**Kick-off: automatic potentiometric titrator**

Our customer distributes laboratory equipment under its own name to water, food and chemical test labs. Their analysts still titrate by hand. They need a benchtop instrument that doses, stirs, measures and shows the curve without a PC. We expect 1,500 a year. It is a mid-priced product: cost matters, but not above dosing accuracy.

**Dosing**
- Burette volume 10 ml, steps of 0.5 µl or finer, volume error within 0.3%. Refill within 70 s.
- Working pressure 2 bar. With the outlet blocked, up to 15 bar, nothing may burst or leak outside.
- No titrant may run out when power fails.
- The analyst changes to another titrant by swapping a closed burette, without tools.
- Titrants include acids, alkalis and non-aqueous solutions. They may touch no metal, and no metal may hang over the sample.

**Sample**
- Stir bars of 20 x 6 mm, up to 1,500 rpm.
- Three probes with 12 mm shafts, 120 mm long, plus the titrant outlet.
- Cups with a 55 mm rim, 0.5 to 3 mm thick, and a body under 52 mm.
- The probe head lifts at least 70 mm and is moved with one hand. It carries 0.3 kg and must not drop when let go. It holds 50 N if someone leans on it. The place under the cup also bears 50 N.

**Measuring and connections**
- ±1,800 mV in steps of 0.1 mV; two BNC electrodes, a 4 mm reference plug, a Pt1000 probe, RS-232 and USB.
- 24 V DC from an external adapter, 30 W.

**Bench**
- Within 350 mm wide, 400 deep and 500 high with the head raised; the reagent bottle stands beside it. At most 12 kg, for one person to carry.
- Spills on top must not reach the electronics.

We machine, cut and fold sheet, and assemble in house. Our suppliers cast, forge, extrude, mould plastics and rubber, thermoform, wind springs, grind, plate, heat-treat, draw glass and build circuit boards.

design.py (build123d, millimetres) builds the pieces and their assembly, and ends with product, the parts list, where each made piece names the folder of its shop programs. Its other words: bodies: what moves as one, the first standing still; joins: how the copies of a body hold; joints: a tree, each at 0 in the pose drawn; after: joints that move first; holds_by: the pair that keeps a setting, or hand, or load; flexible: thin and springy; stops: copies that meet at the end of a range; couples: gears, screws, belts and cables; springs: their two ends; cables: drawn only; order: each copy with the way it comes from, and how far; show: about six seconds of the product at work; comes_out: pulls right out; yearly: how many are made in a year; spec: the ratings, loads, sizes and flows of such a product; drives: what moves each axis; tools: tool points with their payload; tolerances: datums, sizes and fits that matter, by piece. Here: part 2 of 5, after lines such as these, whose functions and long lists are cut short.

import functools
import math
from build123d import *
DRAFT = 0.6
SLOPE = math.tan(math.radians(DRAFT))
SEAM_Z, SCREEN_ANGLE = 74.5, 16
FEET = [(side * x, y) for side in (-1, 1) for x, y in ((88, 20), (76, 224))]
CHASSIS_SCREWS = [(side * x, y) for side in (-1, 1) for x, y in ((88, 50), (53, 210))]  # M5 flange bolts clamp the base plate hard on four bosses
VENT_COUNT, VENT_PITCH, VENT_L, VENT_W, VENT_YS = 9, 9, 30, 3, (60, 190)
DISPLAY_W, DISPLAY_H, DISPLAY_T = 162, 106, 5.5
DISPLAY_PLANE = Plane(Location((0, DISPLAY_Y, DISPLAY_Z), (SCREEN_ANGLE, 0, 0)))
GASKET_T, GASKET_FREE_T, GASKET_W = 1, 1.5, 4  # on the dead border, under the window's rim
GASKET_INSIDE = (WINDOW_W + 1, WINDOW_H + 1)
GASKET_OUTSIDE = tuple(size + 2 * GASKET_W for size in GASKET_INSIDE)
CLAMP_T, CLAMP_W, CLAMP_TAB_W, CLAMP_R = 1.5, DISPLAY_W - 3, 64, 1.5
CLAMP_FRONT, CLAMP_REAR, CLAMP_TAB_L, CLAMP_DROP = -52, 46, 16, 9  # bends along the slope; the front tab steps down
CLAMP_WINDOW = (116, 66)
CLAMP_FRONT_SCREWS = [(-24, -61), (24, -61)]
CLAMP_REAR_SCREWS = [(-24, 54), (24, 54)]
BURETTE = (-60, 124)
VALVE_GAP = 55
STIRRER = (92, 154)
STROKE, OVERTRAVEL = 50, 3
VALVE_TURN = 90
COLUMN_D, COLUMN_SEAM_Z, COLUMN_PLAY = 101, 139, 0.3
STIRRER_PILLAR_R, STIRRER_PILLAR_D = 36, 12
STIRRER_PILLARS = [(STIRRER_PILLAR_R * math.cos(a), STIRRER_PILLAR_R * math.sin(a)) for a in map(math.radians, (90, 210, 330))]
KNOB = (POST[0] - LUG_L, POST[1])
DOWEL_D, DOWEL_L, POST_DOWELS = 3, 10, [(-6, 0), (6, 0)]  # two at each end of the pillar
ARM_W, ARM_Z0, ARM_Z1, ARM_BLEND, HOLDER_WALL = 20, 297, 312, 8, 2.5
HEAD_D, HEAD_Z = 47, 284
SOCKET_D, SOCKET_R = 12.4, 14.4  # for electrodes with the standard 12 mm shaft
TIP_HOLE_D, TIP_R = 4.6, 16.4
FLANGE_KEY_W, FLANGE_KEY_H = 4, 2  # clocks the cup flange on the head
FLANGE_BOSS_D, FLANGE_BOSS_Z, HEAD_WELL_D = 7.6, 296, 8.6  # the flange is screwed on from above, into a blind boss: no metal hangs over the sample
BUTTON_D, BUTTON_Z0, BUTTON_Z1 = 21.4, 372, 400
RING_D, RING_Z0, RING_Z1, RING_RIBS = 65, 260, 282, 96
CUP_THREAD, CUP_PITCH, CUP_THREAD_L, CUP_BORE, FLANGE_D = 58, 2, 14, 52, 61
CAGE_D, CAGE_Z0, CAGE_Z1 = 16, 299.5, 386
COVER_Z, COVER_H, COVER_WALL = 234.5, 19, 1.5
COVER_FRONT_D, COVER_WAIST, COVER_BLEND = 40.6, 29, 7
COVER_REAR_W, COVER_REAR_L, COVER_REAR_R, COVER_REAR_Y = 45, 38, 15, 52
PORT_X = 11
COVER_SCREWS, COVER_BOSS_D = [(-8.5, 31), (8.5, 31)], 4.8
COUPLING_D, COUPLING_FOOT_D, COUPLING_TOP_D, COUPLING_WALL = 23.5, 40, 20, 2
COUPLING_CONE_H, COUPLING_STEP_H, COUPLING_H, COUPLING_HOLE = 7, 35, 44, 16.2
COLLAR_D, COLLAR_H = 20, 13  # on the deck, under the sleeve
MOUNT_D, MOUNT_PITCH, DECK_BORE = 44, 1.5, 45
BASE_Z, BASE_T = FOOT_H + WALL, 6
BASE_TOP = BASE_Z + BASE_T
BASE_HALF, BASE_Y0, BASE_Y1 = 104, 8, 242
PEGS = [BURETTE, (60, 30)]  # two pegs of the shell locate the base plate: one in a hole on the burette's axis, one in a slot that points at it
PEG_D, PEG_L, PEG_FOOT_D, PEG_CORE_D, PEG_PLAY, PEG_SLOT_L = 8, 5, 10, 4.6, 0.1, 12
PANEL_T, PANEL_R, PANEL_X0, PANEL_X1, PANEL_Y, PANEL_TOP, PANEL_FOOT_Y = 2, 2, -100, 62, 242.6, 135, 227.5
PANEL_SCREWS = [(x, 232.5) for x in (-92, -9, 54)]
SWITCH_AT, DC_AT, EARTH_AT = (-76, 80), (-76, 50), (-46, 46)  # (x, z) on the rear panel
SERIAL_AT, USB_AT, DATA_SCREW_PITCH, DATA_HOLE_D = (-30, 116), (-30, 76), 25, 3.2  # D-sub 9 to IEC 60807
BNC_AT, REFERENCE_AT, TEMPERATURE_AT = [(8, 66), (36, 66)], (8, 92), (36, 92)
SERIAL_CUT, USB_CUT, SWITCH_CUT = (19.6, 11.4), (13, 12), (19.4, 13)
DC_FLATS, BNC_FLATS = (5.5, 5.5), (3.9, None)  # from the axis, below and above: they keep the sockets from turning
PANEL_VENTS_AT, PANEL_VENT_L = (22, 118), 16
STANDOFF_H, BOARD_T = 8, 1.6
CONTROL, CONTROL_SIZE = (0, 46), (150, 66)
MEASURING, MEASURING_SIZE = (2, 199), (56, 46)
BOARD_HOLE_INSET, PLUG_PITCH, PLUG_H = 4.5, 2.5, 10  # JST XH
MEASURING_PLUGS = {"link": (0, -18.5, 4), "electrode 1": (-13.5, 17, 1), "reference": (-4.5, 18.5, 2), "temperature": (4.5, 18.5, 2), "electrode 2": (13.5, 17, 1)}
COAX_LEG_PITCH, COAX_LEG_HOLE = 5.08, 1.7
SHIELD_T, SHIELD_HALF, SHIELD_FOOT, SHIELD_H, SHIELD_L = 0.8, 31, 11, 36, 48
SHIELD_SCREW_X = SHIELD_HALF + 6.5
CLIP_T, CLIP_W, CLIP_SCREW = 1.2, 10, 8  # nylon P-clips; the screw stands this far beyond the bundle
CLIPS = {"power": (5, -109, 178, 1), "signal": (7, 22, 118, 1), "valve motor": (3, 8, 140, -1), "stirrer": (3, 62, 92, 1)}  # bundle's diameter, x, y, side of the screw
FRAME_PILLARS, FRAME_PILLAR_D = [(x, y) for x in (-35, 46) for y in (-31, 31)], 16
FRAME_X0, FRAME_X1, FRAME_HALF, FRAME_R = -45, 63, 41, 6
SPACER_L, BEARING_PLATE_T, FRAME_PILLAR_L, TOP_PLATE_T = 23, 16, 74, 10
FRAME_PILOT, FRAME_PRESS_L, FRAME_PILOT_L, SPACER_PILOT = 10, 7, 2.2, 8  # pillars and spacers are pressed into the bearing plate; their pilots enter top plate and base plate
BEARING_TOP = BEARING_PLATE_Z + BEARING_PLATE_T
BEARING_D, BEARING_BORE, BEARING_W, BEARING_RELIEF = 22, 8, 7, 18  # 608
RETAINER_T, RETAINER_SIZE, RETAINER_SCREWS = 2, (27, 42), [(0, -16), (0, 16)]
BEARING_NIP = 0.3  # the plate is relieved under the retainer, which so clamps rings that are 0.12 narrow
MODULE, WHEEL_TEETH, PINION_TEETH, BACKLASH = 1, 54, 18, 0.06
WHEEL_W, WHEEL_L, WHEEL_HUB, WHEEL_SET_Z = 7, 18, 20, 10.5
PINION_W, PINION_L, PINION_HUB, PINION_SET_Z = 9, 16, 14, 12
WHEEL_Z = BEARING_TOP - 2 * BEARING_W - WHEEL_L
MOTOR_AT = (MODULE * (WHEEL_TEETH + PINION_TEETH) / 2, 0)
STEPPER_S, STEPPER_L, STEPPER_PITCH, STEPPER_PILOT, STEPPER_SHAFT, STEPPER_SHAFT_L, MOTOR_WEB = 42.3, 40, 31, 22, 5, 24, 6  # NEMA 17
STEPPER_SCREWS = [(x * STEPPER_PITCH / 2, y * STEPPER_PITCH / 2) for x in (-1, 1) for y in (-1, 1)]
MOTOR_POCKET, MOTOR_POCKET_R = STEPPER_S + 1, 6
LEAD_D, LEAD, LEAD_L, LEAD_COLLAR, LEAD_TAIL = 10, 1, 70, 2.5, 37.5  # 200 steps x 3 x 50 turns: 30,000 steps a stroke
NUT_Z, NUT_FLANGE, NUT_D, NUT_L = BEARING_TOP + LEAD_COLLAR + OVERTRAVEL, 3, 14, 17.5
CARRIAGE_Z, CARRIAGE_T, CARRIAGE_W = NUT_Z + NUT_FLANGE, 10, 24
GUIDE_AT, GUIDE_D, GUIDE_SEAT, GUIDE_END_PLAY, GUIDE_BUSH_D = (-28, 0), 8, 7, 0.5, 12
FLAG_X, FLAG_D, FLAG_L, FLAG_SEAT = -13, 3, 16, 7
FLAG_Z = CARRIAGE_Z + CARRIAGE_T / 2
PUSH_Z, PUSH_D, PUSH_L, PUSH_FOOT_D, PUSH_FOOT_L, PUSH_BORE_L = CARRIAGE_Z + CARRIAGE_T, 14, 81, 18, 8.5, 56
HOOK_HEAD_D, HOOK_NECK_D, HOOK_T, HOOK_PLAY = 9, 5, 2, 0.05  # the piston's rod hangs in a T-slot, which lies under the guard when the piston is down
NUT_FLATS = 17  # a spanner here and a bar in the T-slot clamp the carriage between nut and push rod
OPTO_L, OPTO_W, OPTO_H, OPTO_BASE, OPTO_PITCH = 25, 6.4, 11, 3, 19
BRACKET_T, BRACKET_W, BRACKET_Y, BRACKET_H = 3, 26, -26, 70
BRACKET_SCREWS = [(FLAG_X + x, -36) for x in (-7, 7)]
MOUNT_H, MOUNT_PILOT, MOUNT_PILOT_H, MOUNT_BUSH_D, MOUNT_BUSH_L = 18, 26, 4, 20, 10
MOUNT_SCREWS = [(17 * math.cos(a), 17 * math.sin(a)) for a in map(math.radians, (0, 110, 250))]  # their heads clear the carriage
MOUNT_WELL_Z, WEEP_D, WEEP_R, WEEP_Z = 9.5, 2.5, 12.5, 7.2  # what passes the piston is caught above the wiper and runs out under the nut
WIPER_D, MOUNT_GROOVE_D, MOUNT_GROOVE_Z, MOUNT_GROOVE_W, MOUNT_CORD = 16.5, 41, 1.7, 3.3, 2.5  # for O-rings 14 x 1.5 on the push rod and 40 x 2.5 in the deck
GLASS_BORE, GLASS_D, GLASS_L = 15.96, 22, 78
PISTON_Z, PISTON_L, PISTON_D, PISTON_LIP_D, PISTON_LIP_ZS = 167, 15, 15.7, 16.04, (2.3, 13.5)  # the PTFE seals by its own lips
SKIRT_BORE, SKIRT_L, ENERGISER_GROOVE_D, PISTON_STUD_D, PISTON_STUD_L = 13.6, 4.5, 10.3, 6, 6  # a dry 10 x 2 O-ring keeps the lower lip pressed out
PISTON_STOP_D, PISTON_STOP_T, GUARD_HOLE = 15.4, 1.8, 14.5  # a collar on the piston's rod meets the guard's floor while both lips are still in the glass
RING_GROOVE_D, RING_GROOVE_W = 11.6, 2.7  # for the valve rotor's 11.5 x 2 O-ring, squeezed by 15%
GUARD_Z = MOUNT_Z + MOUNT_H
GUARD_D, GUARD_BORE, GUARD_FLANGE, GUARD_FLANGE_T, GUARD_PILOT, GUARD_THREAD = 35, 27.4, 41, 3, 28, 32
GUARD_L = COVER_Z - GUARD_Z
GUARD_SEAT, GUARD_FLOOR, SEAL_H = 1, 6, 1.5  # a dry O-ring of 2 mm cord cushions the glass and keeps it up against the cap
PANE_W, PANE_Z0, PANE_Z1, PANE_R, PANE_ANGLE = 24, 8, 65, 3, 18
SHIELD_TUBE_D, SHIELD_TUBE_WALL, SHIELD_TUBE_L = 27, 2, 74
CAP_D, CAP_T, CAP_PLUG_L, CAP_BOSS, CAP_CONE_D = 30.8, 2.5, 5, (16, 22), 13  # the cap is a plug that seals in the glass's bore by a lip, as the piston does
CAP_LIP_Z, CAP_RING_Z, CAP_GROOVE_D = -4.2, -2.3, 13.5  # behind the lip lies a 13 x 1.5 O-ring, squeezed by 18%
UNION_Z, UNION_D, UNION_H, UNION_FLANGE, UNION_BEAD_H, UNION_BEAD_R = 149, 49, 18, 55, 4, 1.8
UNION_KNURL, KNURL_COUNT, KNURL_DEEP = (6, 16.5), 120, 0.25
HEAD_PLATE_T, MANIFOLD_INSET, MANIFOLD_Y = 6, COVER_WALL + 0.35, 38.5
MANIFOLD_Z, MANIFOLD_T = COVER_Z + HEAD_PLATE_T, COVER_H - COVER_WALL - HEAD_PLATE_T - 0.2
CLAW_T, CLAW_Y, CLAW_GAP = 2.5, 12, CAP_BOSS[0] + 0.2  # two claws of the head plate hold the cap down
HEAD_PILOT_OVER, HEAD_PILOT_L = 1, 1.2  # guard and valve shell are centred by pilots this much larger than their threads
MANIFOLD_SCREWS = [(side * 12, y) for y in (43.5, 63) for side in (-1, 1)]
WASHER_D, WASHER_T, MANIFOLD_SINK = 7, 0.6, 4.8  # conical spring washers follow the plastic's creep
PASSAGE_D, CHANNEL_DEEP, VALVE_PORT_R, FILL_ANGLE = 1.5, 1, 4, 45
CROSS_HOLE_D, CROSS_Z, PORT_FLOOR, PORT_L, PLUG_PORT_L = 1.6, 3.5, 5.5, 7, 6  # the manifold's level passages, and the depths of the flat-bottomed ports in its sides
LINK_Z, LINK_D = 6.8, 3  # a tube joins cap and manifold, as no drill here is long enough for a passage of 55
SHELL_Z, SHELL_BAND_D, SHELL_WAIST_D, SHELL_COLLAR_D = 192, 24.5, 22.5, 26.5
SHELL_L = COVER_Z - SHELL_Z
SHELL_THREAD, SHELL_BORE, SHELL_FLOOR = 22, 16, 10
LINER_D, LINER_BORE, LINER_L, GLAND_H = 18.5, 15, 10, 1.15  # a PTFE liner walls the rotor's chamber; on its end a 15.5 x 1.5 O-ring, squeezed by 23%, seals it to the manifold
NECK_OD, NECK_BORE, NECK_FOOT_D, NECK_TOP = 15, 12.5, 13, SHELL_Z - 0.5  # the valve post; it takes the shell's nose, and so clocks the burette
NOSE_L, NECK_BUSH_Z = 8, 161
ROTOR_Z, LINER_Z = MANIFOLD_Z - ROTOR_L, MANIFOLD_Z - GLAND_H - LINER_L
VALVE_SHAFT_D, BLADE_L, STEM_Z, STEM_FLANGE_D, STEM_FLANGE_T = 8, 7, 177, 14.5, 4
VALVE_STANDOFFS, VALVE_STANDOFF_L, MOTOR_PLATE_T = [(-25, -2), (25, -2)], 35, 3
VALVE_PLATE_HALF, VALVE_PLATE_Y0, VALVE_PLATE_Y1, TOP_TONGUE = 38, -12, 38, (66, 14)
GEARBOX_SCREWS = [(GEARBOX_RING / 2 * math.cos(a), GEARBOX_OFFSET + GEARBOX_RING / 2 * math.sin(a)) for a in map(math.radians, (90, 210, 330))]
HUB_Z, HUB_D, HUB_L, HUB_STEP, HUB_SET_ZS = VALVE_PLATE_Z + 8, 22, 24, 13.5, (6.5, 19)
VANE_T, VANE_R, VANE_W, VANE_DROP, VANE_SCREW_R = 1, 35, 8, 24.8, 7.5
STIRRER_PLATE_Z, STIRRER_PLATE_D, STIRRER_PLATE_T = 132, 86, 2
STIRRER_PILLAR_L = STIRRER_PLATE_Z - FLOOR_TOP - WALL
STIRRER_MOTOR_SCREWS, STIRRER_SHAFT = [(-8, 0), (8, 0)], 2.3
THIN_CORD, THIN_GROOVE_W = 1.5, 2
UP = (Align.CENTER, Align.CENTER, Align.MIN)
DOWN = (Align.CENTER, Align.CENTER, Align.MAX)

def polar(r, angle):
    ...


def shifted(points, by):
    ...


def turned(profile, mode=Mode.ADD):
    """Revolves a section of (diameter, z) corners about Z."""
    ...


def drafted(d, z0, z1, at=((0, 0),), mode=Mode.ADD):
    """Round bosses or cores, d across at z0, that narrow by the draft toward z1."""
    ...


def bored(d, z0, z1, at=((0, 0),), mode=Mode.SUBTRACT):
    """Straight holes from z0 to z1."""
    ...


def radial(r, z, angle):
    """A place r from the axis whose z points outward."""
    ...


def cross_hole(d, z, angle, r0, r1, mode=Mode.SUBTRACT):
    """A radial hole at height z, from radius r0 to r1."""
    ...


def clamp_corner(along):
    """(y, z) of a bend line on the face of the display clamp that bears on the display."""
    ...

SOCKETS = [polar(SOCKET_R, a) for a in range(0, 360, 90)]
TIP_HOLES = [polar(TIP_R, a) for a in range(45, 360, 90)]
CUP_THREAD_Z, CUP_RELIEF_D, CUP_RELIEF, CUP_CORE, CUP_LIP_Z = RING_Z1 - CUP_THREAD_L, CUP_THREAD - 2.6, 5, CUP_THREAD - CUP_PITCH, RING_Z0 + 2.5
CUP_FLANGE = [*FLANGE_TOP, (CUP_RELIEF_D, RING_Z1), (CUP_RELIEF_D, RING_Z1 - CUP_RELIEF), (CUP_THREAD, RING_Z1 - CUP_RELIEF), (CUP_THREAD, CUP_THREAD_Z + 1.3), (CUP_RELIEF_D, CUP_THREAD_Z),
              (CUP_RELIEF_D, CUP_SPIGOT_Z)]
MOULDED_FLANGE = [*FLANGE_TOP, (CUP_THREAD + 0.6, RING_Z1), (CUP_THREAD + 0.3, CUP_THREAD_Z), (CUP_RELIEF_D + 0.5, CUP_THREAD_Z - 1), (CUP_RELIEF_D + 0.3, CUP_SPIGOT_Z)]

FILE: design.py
def make_cup_flange(machined=True):
    with BuildPart() as flange:
        turned(CUP_FLANGE if machined else MOULDED_FLANGE)
        bored(SOCKET_D, CUP_THREAD_Z, HEAD_Z, SOCKETS)
        bored(TIP_HOLE_D + 0.4, CUP_THREAD_Z, HEAD_Z, TIP_HOLES)
        drafted(FLANGE_BOSS_D, HEAD_Z, FLANGE_BOSS_Z)
        drafted(2.8, FLANGE_BOSS_Z, HEAD_Z + 0.5, mode=Mode.SUBTRACT)
        with Locations((HOLDER_WALL / 2 - HEAD_D / 2 - 0.3, 0, HEAD_Z)):
            Box(HOLDER_WALL + 0.4, FLANGE_KEY_W, FLANGE_KEY_H, align=UP)
    return flange.part


RING_ROOT = RING_D - 1.2
RING_OUTSIDE = [(CUP_CORE - 0.8, CUP_LIP_Z), (CUP_BORE, CUP_LIP_Z), (CUP_BORE, RING_Z0), (RING_ROOT - 3.4, RING_Z0), (RING_ROOT - 0.4, RING_Z0 + 1.8), (RING_ROOT, RING_Z1 - 1.5), (RING_ROOT - 2, RING_Z1)]
CUP_RING = [*RING_OUTSIDE, (CUP_THREAD, RING_Z1), (CUP_THREAD, CUP_THREAD_Z - 1), (CUP_CORE, CUP_THREAD_Z - 1), (CUP_CORE, CUP_LIP_Z)]  # the lip clamps the cup's rim against the flange


def make_cup_ring(machined=True):
    with BuildPart() as ring:
        turned(CUP_RING if machined else [*RING_OUTSIDE, (CUP_CORE - 0.3, RING_Z1)])
        with PolarLocations(RING_ROOT / 2 - 0.3, RING_RIBS), Locations((0, 0, CUP_LIP_Z)):
            Cone(0.7, 0.9, RING_Z1 - CUP_LIP_Z - 1.5, align=UP)
    return ring.part


def make_button():
    with BuildPart() as button:
        with BuildSketch(Plane.XZ) as section:
            r, top = BUTTON_D / 2, BUTTON_D / 2 - SLOPE * (BUTTON_Z1 - BUTTON_Z0)
            with BuildLine():
                Polyline((0, BUTTON_Z1), (0, BUTTON_Z1 - 2.4), (CAGE_D / 2 - 1.3, BUTTON_Z1 - 3), (CAGE_D / 2 - 1.1, CAGE_Z1), (CAGE_D / 2 + 0.02, CAGE_Z1),
                         (CAGE_D / 2 + 0.02 + SLOPE * (CAGE_Z1 - BUTTON_Z0), BUTTON_Z0), (r, BUTTON_Z0), (top, BUTTON_Z1 - 1.5))
                TangentArc((0, BUTTON_Z1), (top, BUTTON_Z1 - 1.5), tangent=(1, 0))
            make_face()
        revolve(axis=Axis.Z)
    return button.part


# ---------------------------------------------------------------- burette head cover and valve sleeve


def head_plan(inset, z=0):
    """Outline of the burette head, which bridges cylinder and valve."""
    with BuildSketch(Plane.XY.offset(z)) as outline:
        Circle(COVER_FRONT_D / 2 - inset)
        with Locations((0, COVER_REAR_Y)):
            RectangleRounded(COVER_REAR_W - 2 * inset, COVER_REAR_L - 2 * inset, COVER_REAR_R - inset)
        Rectangle(COVER_WAIST - 2 * inset, COVER_REAR_Y, align=(Align.CENTER, Align.MIN))
        fillet([v for v in outline.vertices() if abs(abs(v.X) - COVER_WAIST / 2 + inset) < 0.01], COVER_BLEND + inset)
    return outline.sketch


VALVE_AT = (0, VALVE_GAP)
VALVE_ANGLES = [FILL_ANGLE, FILL_ANGLE + VALVE_TURN]  # of the vane; the rotor's passage points the other way
VALVE_PORTS = shifted([polar(-VALVE_PORT_R, a) for a in VALVE_ANGLES], VALVE_AT)  # to the bottle, to the tip
PORT_Y = VALVE_PORTS[0][1]
PORTS = [(-PORT_X, PORT_Y), (PORT_X, PORT_Y)]


def make_head_cover():
    with BuildPart() as cover:
        extrude(head_plan(0), COVER_H, taper=DRAFT)
        fillet(cover.edges().group_by(Axis.Z)[-1], 1)
        extrude(head_plan(COVER_WALL), COVER_H - COVER_WALL, taper=DRAFT, mode=Mode.SUBTRACT)
        bored(6.4, COVER_H - COVER_WALL, COVER_H, PORTS)
        drafted(COVER_BOSS_D, COVER_H - COVER_WALL, HEAD_PLATE_T, COVER_SCREWS)
        drafted(1.8, HEAD_PLATE_T, COVER_H - COVER_WALL, COVER_SCREWS, Mode.SUBTRACT)
    return cover.part


def make_coupling_sleeve():
    bore, step = COLLAR_D + 0.15, COUPLING_STEP_H
    with BuildPart() as sleeve:
        turned([(COUPLING_FOOT_D, 0), (COUPLING_FOOT_D - 0.1, 1.5), (COUPLING_D + 0.6, COUPLING_CONE_H), (COUPLING_D, step - 1), (COUPLING_TOP_D + 0.2, step + 0.5), (COUPLING_TOP_D, COUPLING_H - 0.8),
                (COUPLING_TOP_D - 1.6, COUPLING_H), (COUPLING_HOLE, COUPLING_H), (COUPLING_HOLE, COUPLING_H - COUPLING_WALL), (COUPLING_HOLE + 0.3, step - 0.5),
                (bore - 0.5, step - 2), (bore + SLOPE * COLLAR_H - 2 * SLOPE * COUPLING_CONE_H, COUPLING_CONE_H), (bore + 1.6, COUPLING_CONE_H - 1.6), (COUPLING_FOOT_D - 4, 0)])
    return sleeve.part


# ---------------------------------------------------------------- sheet metal


def folded(plane, path, t, r):
    """Section of a sheet t thick along its middle line, with inside radius r at each bend."""
    points = [Vector(p) for p in path]
    lefts = [(b - a).normalized().rotate(Axis.Z, 90) for a, b in zip(points, points[1:])]
    mitres = [lefts[0], *((a + b) / (1 + a.dot(b)) for a, b in zip(lefts, lefts[1:])), lefts[-1]]
    turns = [math.copysign(1, a.cross(b).Z) for a, b in zip(lefts, lefts[1:])]
    with BuildSketch(plane) as section:
        Polygon(*[p - m * t / 2 for p, m in zip(points, mitres)], *[p + m * t / 2 for p, m in zip(points, mitres)][::-1], align=None)
        for point, mitre, turn in zip(points[1:], mitres[1:], turns):
            for side, radius in ((turn, r), (-turn, r + t)):
                fillet(section.vertices().sort_by_distance(point + mitre * side * t / 2)[0], radius)
    return section.sketch


def board_holes(size):
    return [(x * (size[0] / 2 - BOARD_HOLE_INSET), y * (size[1] / 2 - BOARD_HOLE_INSET)) for x in (-1, 1) for y in (-1, 1)]


STANDOFFS = shifted(board_holes(CONTROL_SIZE), CONTROL) + shifted(board_holes(MEASURING_SIZE), MEASURING)
SHIELD_SCREWS = shifted([(-SHIELD_SCREW_X, 0), (SHIELD_SCREW_X, 0)], MEASURING)
CLIP_SCREWS = [(x + side * (d / 2 + CLIP_SCREW), y) for d, x, y, side in CLIPS.values()]
BASE_TAPS = {5: CHASSIS_SCREWS, 4: FEET + CLIP_SCREWS, 3: STANDOFFS + PANEL_SCREWS + SHIELD_SCREWS}
DOWEL_PRESS, DOWEL_SLIP = DOWEL_D - 0.02, DOWEL_D + 0.03
FRAME_FEET, FRAME_SEAT_L = shifted(FRAME_PILLARS, BURETTE), FRAME_PILOT_L + 0.3


def make_base_plate():
    way = Vector(PEGS[1]) - Vector(PEGS[0])
    with BuildPart() as plate:
        with BuildSketch() as outline:
            with Locations((0, (BASE_Y0 + BASE_Y1) / 2)):
                Rectangle(2 * BASE_HALF, BASE_Y1 - BASE_Y0)
            with Locations(STIRRER):
                Circle(COLUMN_D / 2 + 1, mode=Mode.SUBTRACT)
            fillet([v for v in outline.vertices() if abs(v.X) > BASE_HALF - 0.01], 4)
            with Locations(PEGS[1]):
                SlotOverall(PEG_SLOT_L, PEG_D + PEG_PLAY, rotation=math.degrees(math.atan2(way.Y, way.X)), mode=Mode.SUBTRACT)
        extrude(amount=BASE_T)
        bored(PEG_D, 0, BASE_T, PEGS[:1])
        bored(5.5, 0, BASE_T, [*FRAME_FEET, KNOB])
        bored(SPACER_PILOT, BASE_T - FRAME_SEAT_L, BASE_T, FRAME_FEET)
        with Locations(*[(x, y, BASE_T - FRAME_SEAT_L) for x, y in FRAME_FEET]):  # the drill's point
            Cone(0, SPACER_PILOT / 2, SPACER_PILOT / 2 / math.tan(math.radians(59)), align=DOWN, mode=Mode.SUBTRACT)
        bored(DOWEL_SLIP, 0, BASE_T, shifted(POST_DOWELS, KNOB))
        for d, places in BASE_TAPS.items():
            bored(d, 0, BASE_T, places)
    return plate.part


PANEL_PATH = [(PANEL_FOOT_Y, BASE_TOP + PANEL_T / 2), (PANEL_Y - PANEL_T / 2, BASE_TOP + PANEL_T / 2), (PANEL_Y - PANEL_T / 2, PANEL_TOP)]
DATA_SCREWS = [(x + side * DATA_SCREW_PITCH / 2, z) for x, z in (SERIAL_AT, USB_AT) for side in (-1, 1)]


def flatted(d, flats=(None, None), play=0):
    """A circle with a flat below its centre, above it, or both."""
    below, above = (d if flat is None else flat + play for flat in flats)
    with BuildSketch() as outline:
        Circle(d / 2)
        with Locations((0, (above - below) / 2)):
            Rectangle(2 * d, above + below, mode=Mode.INTERSECT)
    return outline.sketch


def make_rear_panel():
    dc_hole, bnc_hole = flatted(12.2, DC_FLATS, 0.1), flatted(9.7, BNC_FLATS, 0.1)
    with BuildPart() as panel:
        extrude(folded(Plane.YZ.offset(PANEL_X0), PANEL_PATH, PANEL_T, PANEL_R), PANEL_X1 - PANEL_X0, dir=(1, 0, 0))
        with BuildSketch(Plane.XZ.offset(-PANEL_Y)):
            for d, places in ((12.2, [TEMPERATURE_AT]), (6.2, [REFERENCE_AT, EARTH_AT]), (DATA_HOLE_D, DATA_SCREWS)):
                with Locations(*places):
                    Circle(d / 2)
            for hole, places in ((dc_hole, [DC_AT]), (bnc_hole, BNC_AT)):
                with Locations(*places):
                    add(hole)
            for cut, place in ((SERIAL_CUT, SERIAL_AT), (USB_CUT, USB_AT), (SWITCH_CUT, SWITCH_AT)):
                with Locations(place):
                    RectangleRounded(*cut, 0.4)
            with Locations(PANEL_VENTS_AT), GridLocations(2 * VENT_W, 0, VENT_COUNT, 1):
                SlotOverall(PANEL_VENT_L, VENT_W, rotation=90)
        extrude(amount=PANEL_T, mode=Mode.SUBTRACT)
        bored(3.4, BASE_TOP, BASE_TOP + PANEL_T, PANEL_SCREWS)
    return panel.part


SHIELD_PATH = [(-SHIELD_HALF - SHIELD_FOOT, SHIELD_T / 2), (-SHIELD_HALF, SHIELD_T / 2), (-SHIELD_HALF, SHIELD_H), (SHIELD_HALF, SHIELD_H), (SHIELD_HALF, SHIELD_T / 2), (SHIELD_HALF + SHIELD_FOOT, SHIELD_T / 2)]


def make_board_shield():
    with BuildPart() as shield:
        extrude(folded(Plane.XZ, SHIELD_PATH, SHIELD_T, SHIELD_T), SHIELD_L / 2, both=True)
        bored(3.4, 0, SHIELD_T, [(-SHIELD_SCREW_X, 0), (SHIELD_SCREW_X, 0)])
    return shield.part


def clamp_path():
    lean = CLAMP_T / 2 * math.tan(math.radians(SCREEN_ANGLE / 2))
    (y0, z0), (y1, z1) = shifted([clamp_corner(CLAMP_FRONT), clamp_corner(CLAMP_REAR)], (lean, -CLAMP_T / 2))
    return [(y0 - CLAMP_TAB_L, z0 - CLAMP_DROP), (y0, z0 - CLAMP_DROP), (y0, z0), (y1, z1), (y1 + CLAMP_TAB_L, z1)]


def make_display_clamp():
    path = clamp_path()
    with BuildPart() as clamp:
        extrude(folded(Plane.YZ, path, CLAMP_T, CLAMP_R), CLAMP_TAB_W / 2, both=True)
        with BuildSketch(DISPLAY_PLANE.offset(-DISPLAY_T)):
            with Locations((0, (CLAMP_FRONT + CLAMP_REAR) / 2)):
                RectangleRounded(CLAMP_W, CLAMP_REAR - CLAMP_FRONT - 8, 4)
        extrude(amount=-CLAMP_T)
        with BuildSketch(DISPLAY_PLANE):
            with Locations((0, (CLAMP_FRONT + CLAMP_REAR) / 2)):
                RectangleRounded(*CLAMP_WINDOW, 4)
        extrude(amount=-2 * DISPLAY_T, mode=Mode.SUBTRACT)
        bored(3.4, path[0][1] - CLAMP_T, path[-1][1] + CLAMP_T, CLAMP_FRONT_SCREWS + CLAMP_REAR_SCREWS)
    return clamp.part


def make_display_gasket():
    with BuildPart() as gasket:
        with BuildSketch():
            RectangleRounded(*GASKET_OUTSIDE, 2)
            RectangleRounded(*GASKET_INSIDE, 1, mode=Mode.SUBTRACT)
        extrude(amount=GASKET_FREE_T)
    return gasket.part


BRACKET_PATH = [(-FRAME_HALF, BRACKET_T / 2), (BRACKET_Y - BRACKET_T / 2, BRACKET_T / 2), (BRACKET_Y - BRACKET_T / 2, BRACKET_H)]
LIMIT_TRIP = FLAG_D / 2 + 1  # the flag's edge cuts the beam 1 past the stroke's end and 2 before the stop; on that way the controller takes up the backlash after each fill
LIMIT_ZS = [FLAG_Z - LIMIT_TRIP, FLAG_Z + STROKE + LIMIT_TRIP]
BRACKET_TAPS = [(FLAG_X + side * OPTO_PITCH / 2, z - BEARING_TOP) for z in LIMIT_ZS for side in (-1, 1)]


def make_switch_bracket():
    with BuildPart() as bracket:
        extrude(folded(Plane.YZ.offset(FLAG_X), BRACKET_PATH, BRACKET_T, BRACKET_T), BRACKET_W / 2, both=True)
        with BuildSketch(Plane.XZ.offset(-BRACKET_Y)), Locations(*BRACKET_TAPS):
            Circle(1.5)
        extrude(amount=BRACKET_T, mode=Mode.SUBTRACT)
        bored(3.4, 0, BRACKET_T, BRACKET_SCREWS)
    return bracket.part


VANE_PATH = [(0, VANE_T / 2), (VANE_R, VANE_T / 2), (VANE_R, -VANE_DROP)]
VANE_SCREWS = [(0, -VANE_SCREW_R), (0, VANE_SCREW_R)]


def make_valve_vane():
    with BuildPart() as vane:
        extrude(folded(Plane.XZ, VANE_PATH, VANE_T, VANE_T), VANE_W / 2, both=True)
        Cylinder(HUB_D / 2, VANE_T, align=UP)
        bored(VALVE_SHAFT_D + 0.4, 0, VANE_T)
        bored(2.9, 0, VANE_T, VANE_SCREWS)
    return vane.part


VALVE_PLATE_TAPS = [polar(VANE_R + side * OPTO_PITCH / 2, a) for a in VALVE_ANGLES for side in (-1, 1)]


def make_valve_motor_plate():
    with BuildPart() as plate:
        with BuildSketch(), Locations((0, (VALVE_PLATE_Y0 + VALVE_PLATE_Y1) / 2)):
            RectangleRounded(2 * VALVE_PLATE_HALF, VALVE_PLATE_Y1 - VALVE_PLATE_Y0, 5)
        extrude(amount=MOTOR_PLATE_T)
        for d, places in ((12.3, [(0, 0)]), (3.4, GEARBOX_SCREWS), (4.5, VALVE_STANDOFFS), (3, VALVE_PLATE_TAPS)):
            bored(d, 0, MOTOR_PLATE_T, places)
    return plate.part


def make_stirrer_plate():
    with BuildPart() as plate:
        Cylinder(STIRRER_PLATE_D / 2, STIRRER_PLATE_T, align=UP)
        for d, places in ((10.3, [(0, 0)]), (2.9, STIRRER_MOTOR_SCREWS), (4.5, STIRRER_PILLARS)):
            bored(d, 0, STIRRER_PLATE_T, places)
    return plate.part


def make_bearing_retainer():
    with BuildPart() as retainer:
        extrude(retainer_plan(), RETAINER_T)
        bored(BEARING_RELIEF, 0, RETAINER_T)
        bored(3.4, 0, RETAINER_T, RETAINER_SCREWS)
    return retainer.part


def make_board(size):
    with BuildPart() as board:
        with BuildSketch():
            Rectangle(*size)
        extrude(amount=BOARD_T)
        bored(3.2, 0, BOARD_T, board_holes(size))
    return board.part


def make_control_board():
    return make_board(CONTROL_SIZE)


def make_measuring_board():
    with BuildPart() as board:
        add(make_board(MEASURING_SIZE))
        with Locations(*[(x, y) for x, y, ways in MEASURING_PLUGS.values() if ways == 1]), GridLocations(COAX_LEG_PITCH, COAX_LEG_PITCH, 2, 2):
            Cylinder(COAX_LEG_HOLE / 2, BOARD_T, align=UP, mode=Mode.SUBTRACT)
    return board.part


# ---------------------------------------------------------------- piston drive

TAP_DRILL = {2.5: 2.05, 3: 2.5, 4: 3.3, 5: 4.2, 6: 5}
POINT = math.tan(math.radians(20)) / 2  # depth of a 140 degree drill's point, in diameters
PILLAR_THREAD_L = 15


def tap_depths(d, thread_l):
    """How deep a blind thread is cut, and how deep its hole is drilled."""
    return thread_l, thread_l + d / 2 + 0.5


def tapped_end(d, thread_l, z=0, way=1):
    """Section corners of a blind thread on the axis, from its mouth at z inward."""
    deep, drill = tap_depths(d, thread_l)[1], TAP_DRILL[d]
    return [(a, z + way * b) for a, b in ((d, 0), (d, thread_l), (drill, thread_l), (drill, deep), (0, deep + POINT * drill))]


def tapped(d, thread_l, z, way, at):
    """Blind threads that enter a face at height z, going up (1) or down (-1)."""
    with BuildPart(mode=Mode.PRIVATE) as hole:
        turned([(0, z), *tapped_end(d, thread_l, z, way)])
    with Locations(*at):
        add(hole.part, mode=Mode.SUBTRACT)


def pillar(d, length, low, high):
    return [*tapped_end(low, PILLAR_THREAD_L)[::-1], (d - 1, 0), (d, 0.5), (d, length - 0.5), (d - 1, length), *tapped_end(high, PILLAR_THREAD_L, length, -1)]


def make_turned(profile):
    with BuildPart() as piece:
        turned(profile)
    return piece.part


FRAME_PRESS_D, FRAME_SLIP_D, FRAME_TOP = FRAME_PILOT + 0.03, FRAME_PILOT - 0.03, FRAME_PILLAR_L + FRAME_PILOT_L


def shouldered(z, way, d, length):
    """Section corners of a pilot on a frame pillar or spacer, from the outside at its shoulder to its tip."""
    return [(FRAME_PILLAR_D, z - way * 0.5), (FRAME_PILLAR_D - 1, z), (d, z), (d, z + way * (length - 0.5)), (d - 1, z + way * length)]


FRAME_PILLAR = [*tapped_end(5, PILLAR_THREAD_L, -FRAME_PRESS_L)[::-1], *shouldered(0, -1, FRAME_PRESS_D, FRAME_PRESS_L)[::-1], *shouldered(FRAME_PILLAR_L, 1, FRAME_SLIP_D, FRAME_PILOT_L),
                *tapped_end(5, PILLAR_THREAD_L, FRAME_TOP, -1)]
STIRRER_PILLAR = pillar(STIRRER_PILLAR_D, STIRRER_PILLAR_L, 4, 4)
FRAME_SPACER = [(5.5, -FRAME_PILOT_L), *shouldered(0, -1, SPACER_PILOT - 0.08, FRAME_PILOT_L)[::-1], *shouldered(SPACER_L, 1, FRAME_PRESS_D, FRAME_PRESS_L), (5.5, SPACER_L + FRAME_PRESS_L)]


def make_frame_pillar():
    return make_turned(FRAME_PILLAR)


def make_stirrer_pillar():
    return make_turned(STIRRER_PILLAR)


def make_frame_spacer():
    return make_turned(FRAME_SPACER)


LEAD_IN = 0.4
FRAME_THREAD_L = 8


def seat(d, z0, z1, at=((0, 0),)):
    """A bored seat from its mouth at z0 to z1, with a lead-in."""
    way = math.copysign(1, z1 - z0)
    with BuildPart(mode=Mode.PRIVATE) as hole:
        turned([(0, z0), (d + 2 * LEAD_IN, z0), (d, z0 + way * LEAD_IN), (d, z1), (0, z1)])
    with Locations(*at):
        add(hole.part, mode=Mode.SUBTRACT)


def bearing_plate_plan():
    with BuildSketch() as outline, Locations(((FRAME_X0 + FRAME_X1) / 2, 0)):
        RectangleRounded(FRAME_X1 - FRAME_X0, 2 * FRAME_HALF, FRAME_R)
    return outline.sketch


def motor_pocket_plan():
    with BuildSketch() as outline, Locations(MOTOR_AT):
        RectangleRounded(MOTOR_POCKET, MOTOR_POCKET, MOTOR_POCKET_R)
    return outline.sketch


def retainer_plan(room=0):
    with BuildSketch() as outline:
        RectangleRounded(RETAINER_SIZE[0] + 2 * room, RETAINER_SIZE[1] + 2 * room, 6 + room)
    return outline.sketch


RETAINER_ROOM = 0.3


def make_bearing_plate():
    top = BEARING_PLATE_T
    with BuildPart() as plate:
        extrude(bearing_plate_plan(), top)
        extrude(Pos(0, 0, MOTOR_WEB) * motor_pocket_plan(), top, mode=Mode.SUBTRACT)
        bored(STEPPER_PILOT + 0.2, 0, MOTOR_WEB, [MOTOR_AT])
        bored(3.4, 0, MOTOR_WEB, shifted(STEPPER_SCREWS, MOTOR_AT))
        bored(BEARING_RELIEF, 0, top)
        extrude(Pos(0, 0, top) * retainer_plan(RETAINER_ROOM), -BEARING_NIP, mode=Mode.SUBTRACT)
        seat(BEARING_D, top - BEARING_NIP, top - 2 * BEARING_W)
        seat(GUIDE_D, top, top - GUIDE_SEAT, [GUIDE_AT])
        seat(FRAME_PILOT, top, 0, FRAME_PILLARS)
        tapped(3, FRAME_THREAD_L, top, -1, RETAINER_SCREWS + BRACKET_SCREWS)
    return plate.part


def top_plate_plan():
    with BuildSketch() as outline:
        add(bearing_plate_plan())
        Rectangle(TOP_TONGUE[0], VALVE_GAP + TOP_TONGUE[1], align=(Align.CENTER, Align.MIN))
        fillet([v for v in outline.vertices() if abs(abs(v.X) - TOP_TONGUE[0] / 2) < 0.01], FRAME_R - 0.5)
    return outline.sketch


VALVE_BUSH_D = 10
TOP_SINKS = [(5.5, 9.5, 5.2, FRAME_PILLARS), (4.5, 8, 4.2, shifted(VALVE_STANDOFFS, VALVE_AT))]  # hole, counterbore, depth, places

def make_top_plate():
    top = TOP_PLATE_T
    with BuildPart() as plate:
        extrude(top_plate_plan(), top)
        seat(MOUNT_PILOT, top, 0)
        seat(NECK_FOOT_D, top, 0, [VALVE_AT])
        seat(FRAME_PILOT, 0, FRAME_SEAT_L, FRAME_PILLARS)
        seat(GUIDE_D, 0, GUIDE_SEAT + GUIDE_END_PLAY, [GUIDE_AT])
        bored(4.5, 0, top, MOUNT_SCREWS)
        for hole, sink, deep, places in TOP_SINKS:
            bored(hole, 0, top, places)
            bored(sink, top - deep, top, places)
    return plate.part


def carriage_plan():
    with BuildSketch() as outline, Locations((GUIDE_AT[0] / 2, 0)):
        SlotCenterToCenter(-GUIDE_AT[0], CARRIAGE_W)
    return outline.sketch


FLAG_HOLE = FLAG_D - 0.02


def make_carriage():
    with BuildPart() as carriage:
        extrude(carriage_plan(), CARRIAGE_T)
        seat(NUT_D, CARRIAGE_T, 0)
        seat(GUIDE_BUSH_D, CARRIAGE_T, 0, [GUIDE_AT])
        with Locations((FLAG_X, 0, 0)):
            cross_hole(FLAG_HOLE, CARRIAGE_T / 2, -90, -CARRIAGE_W / 2, CARRIAGE_W / 2)
    return carriage.part


CENTRE_D, STEM_CENTRE = 2.4, 1.6


def centre_hole(z, way=-1, d=CENTRE_D):
    """Section corners of the tailstock's centre hole."""
    return [(d, z), (0, z + way * d / 2 / math.tan(math.radians(30)))]


def set_flat(d, z, angle, length=6, deep=0.5):
    """The flat that a set screw bears on."""
    with Locations(Rot(0, 0, angle) * Pos(d / 2 - deep, 0, z)):
        Box(d, d, length, align=(Align.MIN, Align.CENTER, Align.CENTER), mode=Mode.SUBTRACT)


def two_flats(across_flats, z0, z1):
    with Locations(*[(0, side * (across_flats / 2 + 10), z0) for side in (-1, 1)]):
        Box(40, 20, z1 - z0, align=UP, mode=Mode.SUBTRACT)


LEAD_TAIL_THREAD, LEAD_RELIEF_D, LEAD_RELIEF = 7.5, 8.4, 2
LEAD_FLAT_Z, LEAD_FLAT_ANGLE = WHEEL_Z + WHEEL_SET_Z - BEARING_TOP, -90
LEAD_SCREW = [*centre_hole(-LEAD_TAIL, 1)[::-1], (BEARING_BORE - 1.4, -LEAD_TAIL), (BEARING_BORE, 0.7 - LEAD_TAIL), (BEARING_BORE, 0), (12, 0), (12, LEAD_COLLAR), (LEAD_RELIEF_D, LEAD_COLLAR),
              (LEAD_RELIEF_D, LEAD_COLLAR + LEAD_RELIEF), (LEAD_D, LEAD_COLLAR + LEAD_RELIEF), (LEAD_D, LEAD_L - 0.8), (LEAD_D - 1.6, LEAD_L), *centre_hole(LEAD_L)]


def make_lead_screw():
    with BuildPart() as screw:
        turned(LEAD_SCREW)
        set_flat(BEARING_BORE, LEAD_FLAT_Z, LEAD_FLAT_ANGLE)
    return screw.part


LEAD_NUT = [(LEAD_D, 0), (19.4, 0), (20, 0.3), (20, NUT_FLANGE), (NUT_D - 0.03, NUT_FLANGE), (NUT_D - 0.03, NUT_L - 0.7), (NUT_D - 1.4, NUT_L), (LEAD_D, NUT_L)]


def make_lead_nut():
    with BuildPart() as nut:
        turned(LEAD_NUT)
        two_flats(NUT_FLATS, 0, NUT_FLANGE)
    return nut.part


PUSH_THREAD_L, PUSH_BORE, HOOK_SLOT_W, HOOK_ROOM_W = 5.5, 10.5, HOOK_NECK_D + 0.3, HOOK_HEAD_D + 0.5
PUSH_NOSE_D, PUSH_NOSE_Z, PUSH_LEAD_IN = 13.4, PUSH_L - 2 * HOOK_T, 1  # the T-slot's edges pass inside the wiper ring, and a cone of 16 degrees (ISO 3601-2) opens it
PUSH_ROD = [(0, PUSH_BORE_L + POINT * PUSH_BORE), (PUSH_BORE, PUSH_BORE_L), (PUSH_BORE, PUSH_FOOT_L - 1.5), (NUT_D - 1, PUSH_FOOT_L - 1.5), (NUT_D - 1, PUSH_THREAD_L), (NUT_D, PUSH_THREAD_L), (NUT_D, 0),
            (PUSH_FOOT_D - 0.6, 0), (PUSH_FOOT_D, 0.3), (PUSH_FOOT_D, PUSH_FOOT_L), (PUSH_D - 0.04, PUSH_FOOT_L), (PUSH_D - 0.04, PUSH_NOSE_Z - PUSH_LEAD_IN), (PUSH_NOSE_D, PUSH_NOSE_Z),
            (PUSH_NOSE_D, PUSH_L - 0.4), (PUSH_D - 1, PUSH_L), *centre_hole(PUSH_L)]


def make_push_rod():
    with BuildPart() as rod:
        turned(PUSH_ROD)
        for width, top in ((HOOK_SLOT_W, PUSH_L), (HOOK_ROOM_W, PUSH_L - HOOK_T)):
            with Locations((0, 0, top)):
                Box(2 * PUSH_D, width, HOOK_T, align=DOWN, mode=Mode.SUBTRACT)
    return rod.part


def spur_teeth(count):
    """Involute outline, 20 degrees, with a tooth on +x."""
    pitch, pressure = MODULE * count / 2, math.radians(20)
    base, root, tip = pitch * math.cos(pressure), pitch - 1.25 * MODULE, pitch + MODULE
    involute = lambda r: math.sqrt((r / base) ** 2 - 1) - math.acos(base / r)
    half = lambda r: math.degrees((math.pi * MODULE / 2 - BACKLASH) / (2 * pitch) + involute(pitch) - involute(max(r, base)))
    start = max(base, root)
    radii = [start, (start + tip) / 2, tip]
    with BuildSketch() as outline:
        with BuildLine():
            for a in (360 * k / count for k in range(count)):
                for side in (-1, 1):
                    ThreePointArc(*[polar(r, a + side * half(r)) for r in radii])
                    if root < base:
                        Line(polar(root, a + side * half(root)), polar(base, a + side * half(base)))
                ThreePointArc(polar(tip, a - half(tip)), polar(tip, a), polar(tip, a + half(tip)))
                ThreePointArc(polar(root, a + half(root)), polar(root, a + 180 / count), polar(root, a + 360 / count - half(root)))
        make_face()
    return outline.sketch


WHEEL_D, PINION_D = MODULE * (WHEEL_TEETH + 2), MODULE * (PINION_TEETH + 2)
GEAR_WHEEL = [(BEARING_BORE + 0.02, 0), (WHEEL_D, 0), (WHEEL_D, WHEEL_W), (WHEEL_HUB, WHEEL_W), (WHEEL_HUB, WHEEL_L - 4.5), (WHEEL_HUB - 1, WHEEL_L - 4), (12, WHEEL_L - 4), (12, WHEEL_L),
              (BEARING_BORE + 0.8, WHEEL_L), (BEARING_BORE + 0.02, WHEEL_L - 0.4)]
PINION = [(STEPPER_SHAFT + 0.02, 0), (PINION_D, 0), (PINION_D, PINION_W), (PINION_HUB, PINION_W), (PINION_HUB, PINION_L - 0.5), (PINION_HUB - 1, PINION_L), (STEPPER_SHAFT + 0.8, PINION_L), (STEPPER_SHAFT + 0.02, PINION_L - 0.4)]


def make_gear(blank, teeth, width, screw, set_z, angle):
    with BuildPart() as gaps:
        Cylinder(MODULE * teeth, width, align=UP)
        extrude(spur_teeth(teeth), width, dir=(0, 0, 1), mode=Mode.SUBTRACT)
    with BuildPart() as gear:
        turned(blank)
        add(gaps.part, mode=Mode.SUBTRACT)
        cross_hole(screw, set_z, angle, 0, MODULE * teeth)
    return gear.part


def make_gear_wheel():
    return make_gear(GEAR_WHEEL, WHEEL_TEETH, WHEEL_W, 4, WHEEL_SET_Z, LEAD_FLAT_ANGLE)


def make_pinion():
    return make_gear(PINION, PINION_TEETH, PINION_W, 3, PINION_SET_Z, 90)


def ring_groove(d, z0, z1, floor=RING_GROOVE_D):
    return [(d, z0), (floor, z0), (floor, z1), (d, z1)]


GUARD_PILOT_H, WIPER_Z, MOUNT_HOLE = 2, MOUNT_BUSH_L - MOUNT_PILOT_H, PUSH_D + 0.5
MOUNT_GROOVE = (MOUNT_GROOVE_Z, MOUNT_GROOVE_Z + MOUNT_GROOVE_W)
BURETTE_MOUNT = [(MOUNT_BUSH_D + 0.8, -MOUNT_PILOT_H), (MOUNT_PILOT - 1, -MOUNT_PILOT_H), (MOUNT_PILOT - 0.04, 0.5 - MOUNT_PILOT_H), (MOUNT_PILOT - 0.04, 0), (MOUNT_D, 0),
                 *ring_groove(MOUNT_D, *MOUNT_GROOVE, MOUNT_GROOVE_D), (MOUNT_D, MOUNT_H - 1), (MOUNT_D - 2, MOUNT_H), (GUARD_PILOT + 1.6, MOUNT_H), (GUARD_PILOT, MOUNT_H - 0.8), (GUARD_PILOT, MOUNT_WELL_Z),
                 (MOUNT_HOLE, MOUNT_WELL_Z), (MOUNT_HOLE, WIPER_Z + THIN_GROOVE_W), (WIPER_D, WIPER_Z + THIN_GROOVE_W), (WIPER_D, WIPER_Z), (MOUNT_BUSH_D, WIPER_Z), (MOUNT_BUSH_D, 0.4 - MOUNT_PILOT_H)]


def make_burette_mount():
    with BuildPart() as mount:
        turned(BURETTE_MOUNT)
        tapped(4, FRAME_THREAD_L, 0, 1, MOUNT_SCREWS)
        bored(WEEP_D, WEEP_Z, MOUNT_WELL_Z, [(0, -WEEP_R)])
        cross_hole(WEEP_D, WEEP_Z, -90, WEEP_R - 0.5, MOUNT_D)
    return mount.part


# ---------------------------------------------------------------- burette and valve

PISTON_THREAD_L, PISTON_HOLE_L = SKIRT_L + PISTON_STUD_L + 1.5, PISTON_L - 1.4
PISTON_LIPS = [[(PISTON_D, z - 1), (PISTON_LIP_D, z - 0.4), (PISTON_LIP_D, z + 0.4), (PISTON_D, z + 1)] for z in PISTON_LIP_ZS]
PISTON = [(0, PISTON_HOLE_L), (PISTON_STUD_D - 1, PISTON_HOLE_L), (PISTON_STUD_D - 1, PISTON_THREAD_L), (PISTON_STUD_D, PISTON_THREAD_L), (PISTON_STUD_D, SKIRT_L), (SKIRT_BORE, SKIRT_L), (SKIRT_BORE, 0.6),
          (SKIRT_BORE + 0.8, 0), (PISTON_D, 0), *PISTON_LIPS[0], *PISTON_LIPS[1], (PISTON_D - 0.6, PISTON_L), (0, PISTON_L)]


def make_piston():
    return make_turned(PISTON)


RELIEF_W = 1.6
CORE_D, CORE_L = SKIRT_BORE - 0.1, PISTON_Z + SKIRT_L - PUSH_Z - PUSH_L
ENERGISER_Z = CORE_L - SKIRT_L + PISTON_LIP_ZS[0]
ENERGISER_GROOVE, HOOK_NECK = (ENERGISER_Z - RING_GROOVE_W / 2, ENERGISER_Z + RING_GROOVE_W / 2), (-HOOK_T - HOOK_PLAY, 0)
HOOK_Z, PISTON_STUD_TOP = 0.2 - 2 * HOOK_T, CORE_L + PISTON_STUD_L
PISTON_STOP = (CORE_L - SKIRT_L - 0.2 - PISTON_STOP_T, CORE_L - SKIRT_L - 0.2)
PISTON_ROD = [(0, HOOK_Z), (HOOK_HEAD_D - 0.8, HOOK_Z), (HOOK_HEAD_D, HOOK_Z + 0.4), *ring_groove(HOOK_HEAD_D, *HOOK_NECK, HOOK_NECK_D)[:3], (CORE_D, 0), *ring_groove(CORE_D, *PISTON_STOP, PISTON_STOP_D),
              *ring_groove(CORE_D, *ENERGISER_GROOVE, ENERGISER_GROOVE_D), (CORE_D, CORE_L), *ring_groove(PISTON_STUD_D, CORE_L, CORE_L + RELIEF_W, PISTON_STUD_D - 1.5)[1:],
              (PISTON_STUD_D, PISTON_STUD_TOP - 0.6), (PISTON_STUD_D - 1.2, PISTON_STUD_TOP), (0, PISTON_STUD_TOP)]


def make_piston_rod():
    return make_turned(PISTON_ROD)


SPIGOT_L = HEAD_PLATE_T - 0.1  # guard and valve shell stop on their shoulders, clear of cap and manifold


def spigot(d, z):
    """Section corners of a pilot and a short male thread of 1 mm pitch that screw into the head plate, from their shoulder at z."""
    pilot, relief, top = d + HEAD_PILOT_OVER - 0.03, z + HEAD_PILOT_L, z + SPIGOT_L
    return [(pilot, z), (pilot, relief), (d - 1.5, relief), (d - 1.5, relief + RELIEF_W), (d, relief + RELIEF_W), (d, top - 0.6), (d - 1.2, top)]


GLASS_SEAT_D, GUARD_TOP, GUARD_FIT_D = GLASS_D + 0.2, GUARD_L + SPIGOT_L, GUARD_PILOT - 0.2  # the pilot's play lets the valve's nose find its post
GUARD = [(GUARD_HOLE + 2, -GUARD_PILOT_H), (GUARD_FIT_D - 1, -GUARD_PILOT_H), (GUARD_FIT_D, 0.5 - GUARD_PILOT_H), (GUARD_FIT_D, 0), (GUARD_FLANGE, 0), (GUARD_FLANGE, GUARD_FLANGE_T), (GUARD_D, GUARD_FLANGE_T),
         (GUARD_D, GUARD_L), *spigot(GUARD_THREAD, GUARD_L), (GUARD_BORE + 0.6, GUARD_TOP), (GUARD_BORE, GUARD_TOP - 0.3), (GUARD_BORE, GUARD_FLOOR), (GLASS_SEAT_D + 1.4, GUARD_FLOOR),
         (GLASS_SEAT_D, GUARD_FLOOR - 1.2), (GLASS_SEAT_D, GUARD_SEAT), (GUARD_HOLE, GUARD_SEAT), (GUARD_HOLE, 1 - GUARD_PILOT_H)]


def make_burette_guard():
    with BuildPart() as guard:
        turned(GUARD)
        with BuildSketch(Plane.XZ), Locations((0, (PANE_Z0 + PANE_Z1) / 2)):
            RectangleRounded(PANE_W, PANE_Z1 - PANE_Z0, PANE_R)
        extrude(amount=GUARD_D, both=True, mode=Mode.SUBTRACT)
    return guard.part


def port(d, deep, place):
    """A flat-bottomed port for a flanged tube or a plug; its mouth lies on z = 0 of place, which points outward."""
    with Locations(place):
        Cylinder(TAP_DRILL[d] / 2, deep, align=DOWN, mode=Mode.SUBTRACT)
        Cylinder(d / 2, deep - PORT_NOSE[d], align=DOWN, mode=Mode.SUBTRACT)


PORT_NOSE = {4: 1.1, 6: 1.5}  # the plain length under a port's thread
CROSS_OVER = CROSS_HOLE_D / 2  # a level passage runs just past the upright one that it meets
CAP_LIP = [(PISTON_D - 0.4, -CAP_PLUG_L), (PISTON_LIP_D, CAP_LIP_Z - 0.3), (PISTON_LIP_D, CAP_LIP_Z + 0.3), (PISTON_D, CAP_LIP_Z + 0.7)]
CAP_GROOVE, CAP_PORT_Y = (CAP_RING_Z - THIN_GROOVE_W / 2, CAP_RING_Z + THIN_GROOVE_W / 2), CAP_BOSS[1] / 2
CAP_CONE_Z = POINT * CAP_CONE_D - CAP_PLUG_L  # the cone leads bubbles out
CYLINDER_CAP = [(0, CAP_CONE_Z), (CAP_CONE_D, -CAP_PLUG_L), *CAP_LIP, *ring_groove(PISTON_D, *CAP_GROOVE, CAP_GROOVE_D), (PISTON_D, 0), (CAP_D, 0), (CAP_D, MANIFOLD_T), (0, MANIFOLD_T)]


def cap_boss_plan():
    with BuildSketch() as outline:
        RectangleRounded(*CAP_BOSS, 2)
    return outline.sketch


def make_cylinder_cap():
    with BuildPart() as cap:
        turned(CYLINDER_CAP)
        split(bisect_by=Plane.XY.offset(CAP_T), keep=Keep.BOTTOM)
        extrude(cap_boss_plan(), MANIFOLD_T)
        bored(PASSAGE_D, -CAP_PLUG_L, LINK_Z)
        cross_hole(CROSS_HOLE_D, LINK_Z, 90, -CROSS_OVER, CAP_PORT_Y)
        port(6, PORT_L, radial(CAP_PORT_Y, LINK_Z, 90))
    return cap.part


UNION_LIP, UNION_RELIEF = GUARD_Z + GUARD_FLANGE_T - UNION_Z, 4.15
BURETTE_NUT = [(MOUNT_D, 0), (UNION_FLANGE, 0), (UNION_FLANGE, UNION_BEAD_H), (UNION_D, UNION_BEAD_H), (UNION_D, UNION_H - 1), (UNION_D - 2, UNION_H), (GUARD_D + 0.5, UNION_H),
               (GUARD_D + 0.5, UNION_LIP), (MOUNT_D + 0.5, UNION_LIP), (MOUNT_D + 0.5, UNION_LIP - UNION_RELIEF), (MOUNT_D, UNION_LIP - UNION_RELIEF)]


def make_burette_nut():
    with BuildPart() as nut:
        turned(BURETTE_NUT)
        fillet([edge for edge in nut.edges().filter_by(GeomType.CIRCLE) if edge.radius > UNION_FLANGE / 2 - 0.01], UNION_BEAD_R)
        with BuildSketch(Plane.XY.offset(UNION_KNURL[0])), PolarLocations(UNION_D / 2 - KNURL_DEEP, KNURL_COUNT):  # straight knurl
            Polygon((0, 0), (0.5, -0.6), (0.5, 0.6), align=None)
        extrude(amount=UNION_KNURL[1] - UNION_KNURL[0], mode=Mode.SUBTRACT)
    return nut.part


def make_tube(d, bore, length):
    with BuildPart() as tube:
        Cylinder(d / 2, length, align=UP)
        bored(bore, 0, length)
    return tube.part


def make_light_shield():
    return make_tube(SHIELD_TUBE_D, SHIELD_TUBE_D - 2 * SHIELD_TUBE_WALL, SHIELD_TUBE_L)


CLAW_Z, HEAD_PLATE_H, HEAD_SEAT_L = HEAD_PLATE_T + CAP_T, HEAD_PLATE_T + CAP_T + CLAW_T, HEAD_PILOT_L + 0.3
HEAD_THREADS = [(GUARD_THREAD, (0, 0), CLAW_Z - 1.5), (SHELL_THREAD, VALVE_AT, HEAD_PLATE_T)]  # size, place, depth
COVER_HOLE_D, COVER_SINK_D, COVER_SINK, WASHER_SINK_D = 2.4, 4.8, 2.5, WASHER_D + 0.4


def make_head_plate():
    with BuildPart() as plate:
        extrude(head_plan(MANIFOLD_INSET), HEAD_PLATE_H)
        with BuildSketch(Plane.XY.offset(HEAD_PLATE_T)):  # all but the claws
            Rectangle(CLAW_GAP, 2 * COVER_FRONT_D)
            with Locations((0, CLAW_Y)):
                Rectangle(COVER_REAR_W, 2 * VALVE_GAP, align=(Align.CENTER, Align.MIN))
        extrude(amount=HEAD_PLATE_H, mode=Mode.SUBTRACT)
        bored(GUARD_THREAD - 1, 0, CLAW_Z)
        for d, at, deep in HEAD_THREADS:
            bored(d, 0, deep, [at])
            seat(d + HEAD_PILOT_OVER, 0, HEAD_SEAT_L, [at])
        bored(3, 0, HEAD_PLATE_T, MANIFOLD_SCREWS)
        bored(COVER_HOLE_D, 0, HEAD_PLATE_T, COVER_SCREWS)
        bored(COVER_SINK_D, 0, COVER_SINK, COVER_SCREWS)
    return plate.part


MANIFOLD_HALF = COVER_REAR_W / 2 - MANIFOLD_INSET
LINK_PORT = Pos(0, MANIFOLD_Y) * radial(0, LINK_Z, -90)
PLUG_PORTS = [Pos(0, PORT_Y) * radial(MANIFOLD_HALF, CROSS_Z, angle) for angle in (180, 0)]
SIDE_PORTS = [(LINK_PORT, 6, PORT_L, VALVE_GAP - MANIFOLD_Y + CROSS_OVER),
              *((place, 4, PLUG_PORT_L, MANIFOLD_HALF - VALVE_PORTS[1][0] + CROSS_OVER) for place in PLUG_PORTS)]  # mouth, thread, port's depth, passage's depth


def manifold_plan():
    with BuildSketch() as outline:
        with Locations((0, COVER_REAR_Y)):
            RectangleRounded(2 * MANIFOLD_HALF, COVER_REAR_L - 2 * MANIFOLD_INSET, COVER_REAR_R - MANIFOLD_INSET)
        with Locations((0, MANIFOLD_Y)):
            Rectangle(COVER_REAR_W, COVER_REAR_L, align=(Align.CENTER, Align.MAX), mode=Mode.SUBTRACT)
    return outline.sketch


def make_manifold():
    """Its flat underside is lapped: the valve's rotor runs on it. The middle port comes from the cylinder; two cross holes, plugged outside, lead to the fittings."""
    with BuildPart() as manifold:
        extrude(manifold_plan(), MANIFOLD_T)
        bored(PASSAGE_D, 0, LINK_Z, [VALVE_AT])
        bored(PASSAGE_D, 0, CROSS_Z, VALVE_PORTS)
        bored(PASSAGE_D, CROSS_Z, MANIFOLD_T, PORTS)
        for place, d, deep, passage_l in SIDE_PORTS:
            port(d, deep, place)
            with Locations(place):
                Cylinder(CROSS_HOLE_D / 2, passage_l, align=DOWN, mode=Mode.SUBTRACT)
        for x, y in PORTS:
            port(6, MANIFOLD_T - PORT_FLOOR, Pos(x, y, MANIFOLD_T))
        bored(3.2, 0, MANIFOLD_T, MANIFOLD_SCREWS)
        bored(WASHER_SINK_D, MANIFOLD_T - MANIFOLD_SINK, MANIFOLD_T, MANIFOLD_SCREWS)
    return manifold.part


SHELL_GROOVE, SHELL_TOP, NOSE_D = (7, 8.3), SHELL_L + SPIGOT_L, NECK_BORE - 0.04
SHELL_WAIST = [(SHELL_COLLAR_D, 33.5), (SHELL_WAIST_D, 29.5), (SHELL_WAIST_D, 13.5), (SHELL_BAND_D, 11)]
VALVE_SHELL = [(VALVE_BUSH_D, -NOSE_L), (NOSE_D - 1.4, -NOSE_L), (NOSE_D, 1.5 - NOSE_L), (NOSE_D, 0), (SHELL_BAND_D - 2, 0), (SHELL_BAND_D, 1), *ring_groove(SHELL_BAND_D, *SHELL_GROOVE, SHELL_BAND_D - 1),
               *SHELL_WAIST[::-1], (SHELL_COLLAR_D, SHELL_L), *spigot(SHELL_THREAD, SHELL_L), (LINER_D + 0.4, SHELL_TOP), (LINER_D, SHELL_TOP - 0.2), (LINER_D, LINER_Z - SHELL_Z),
               (SHELL_BORE, LINER_Z - SHELL_Z), (SHELL_BORE, SHELL_FLOOR), (VALVE_BUSH_D, SHELL_FLOOR)]


def make_valve_shell():
    return make_turned(VALVE_SHELL)
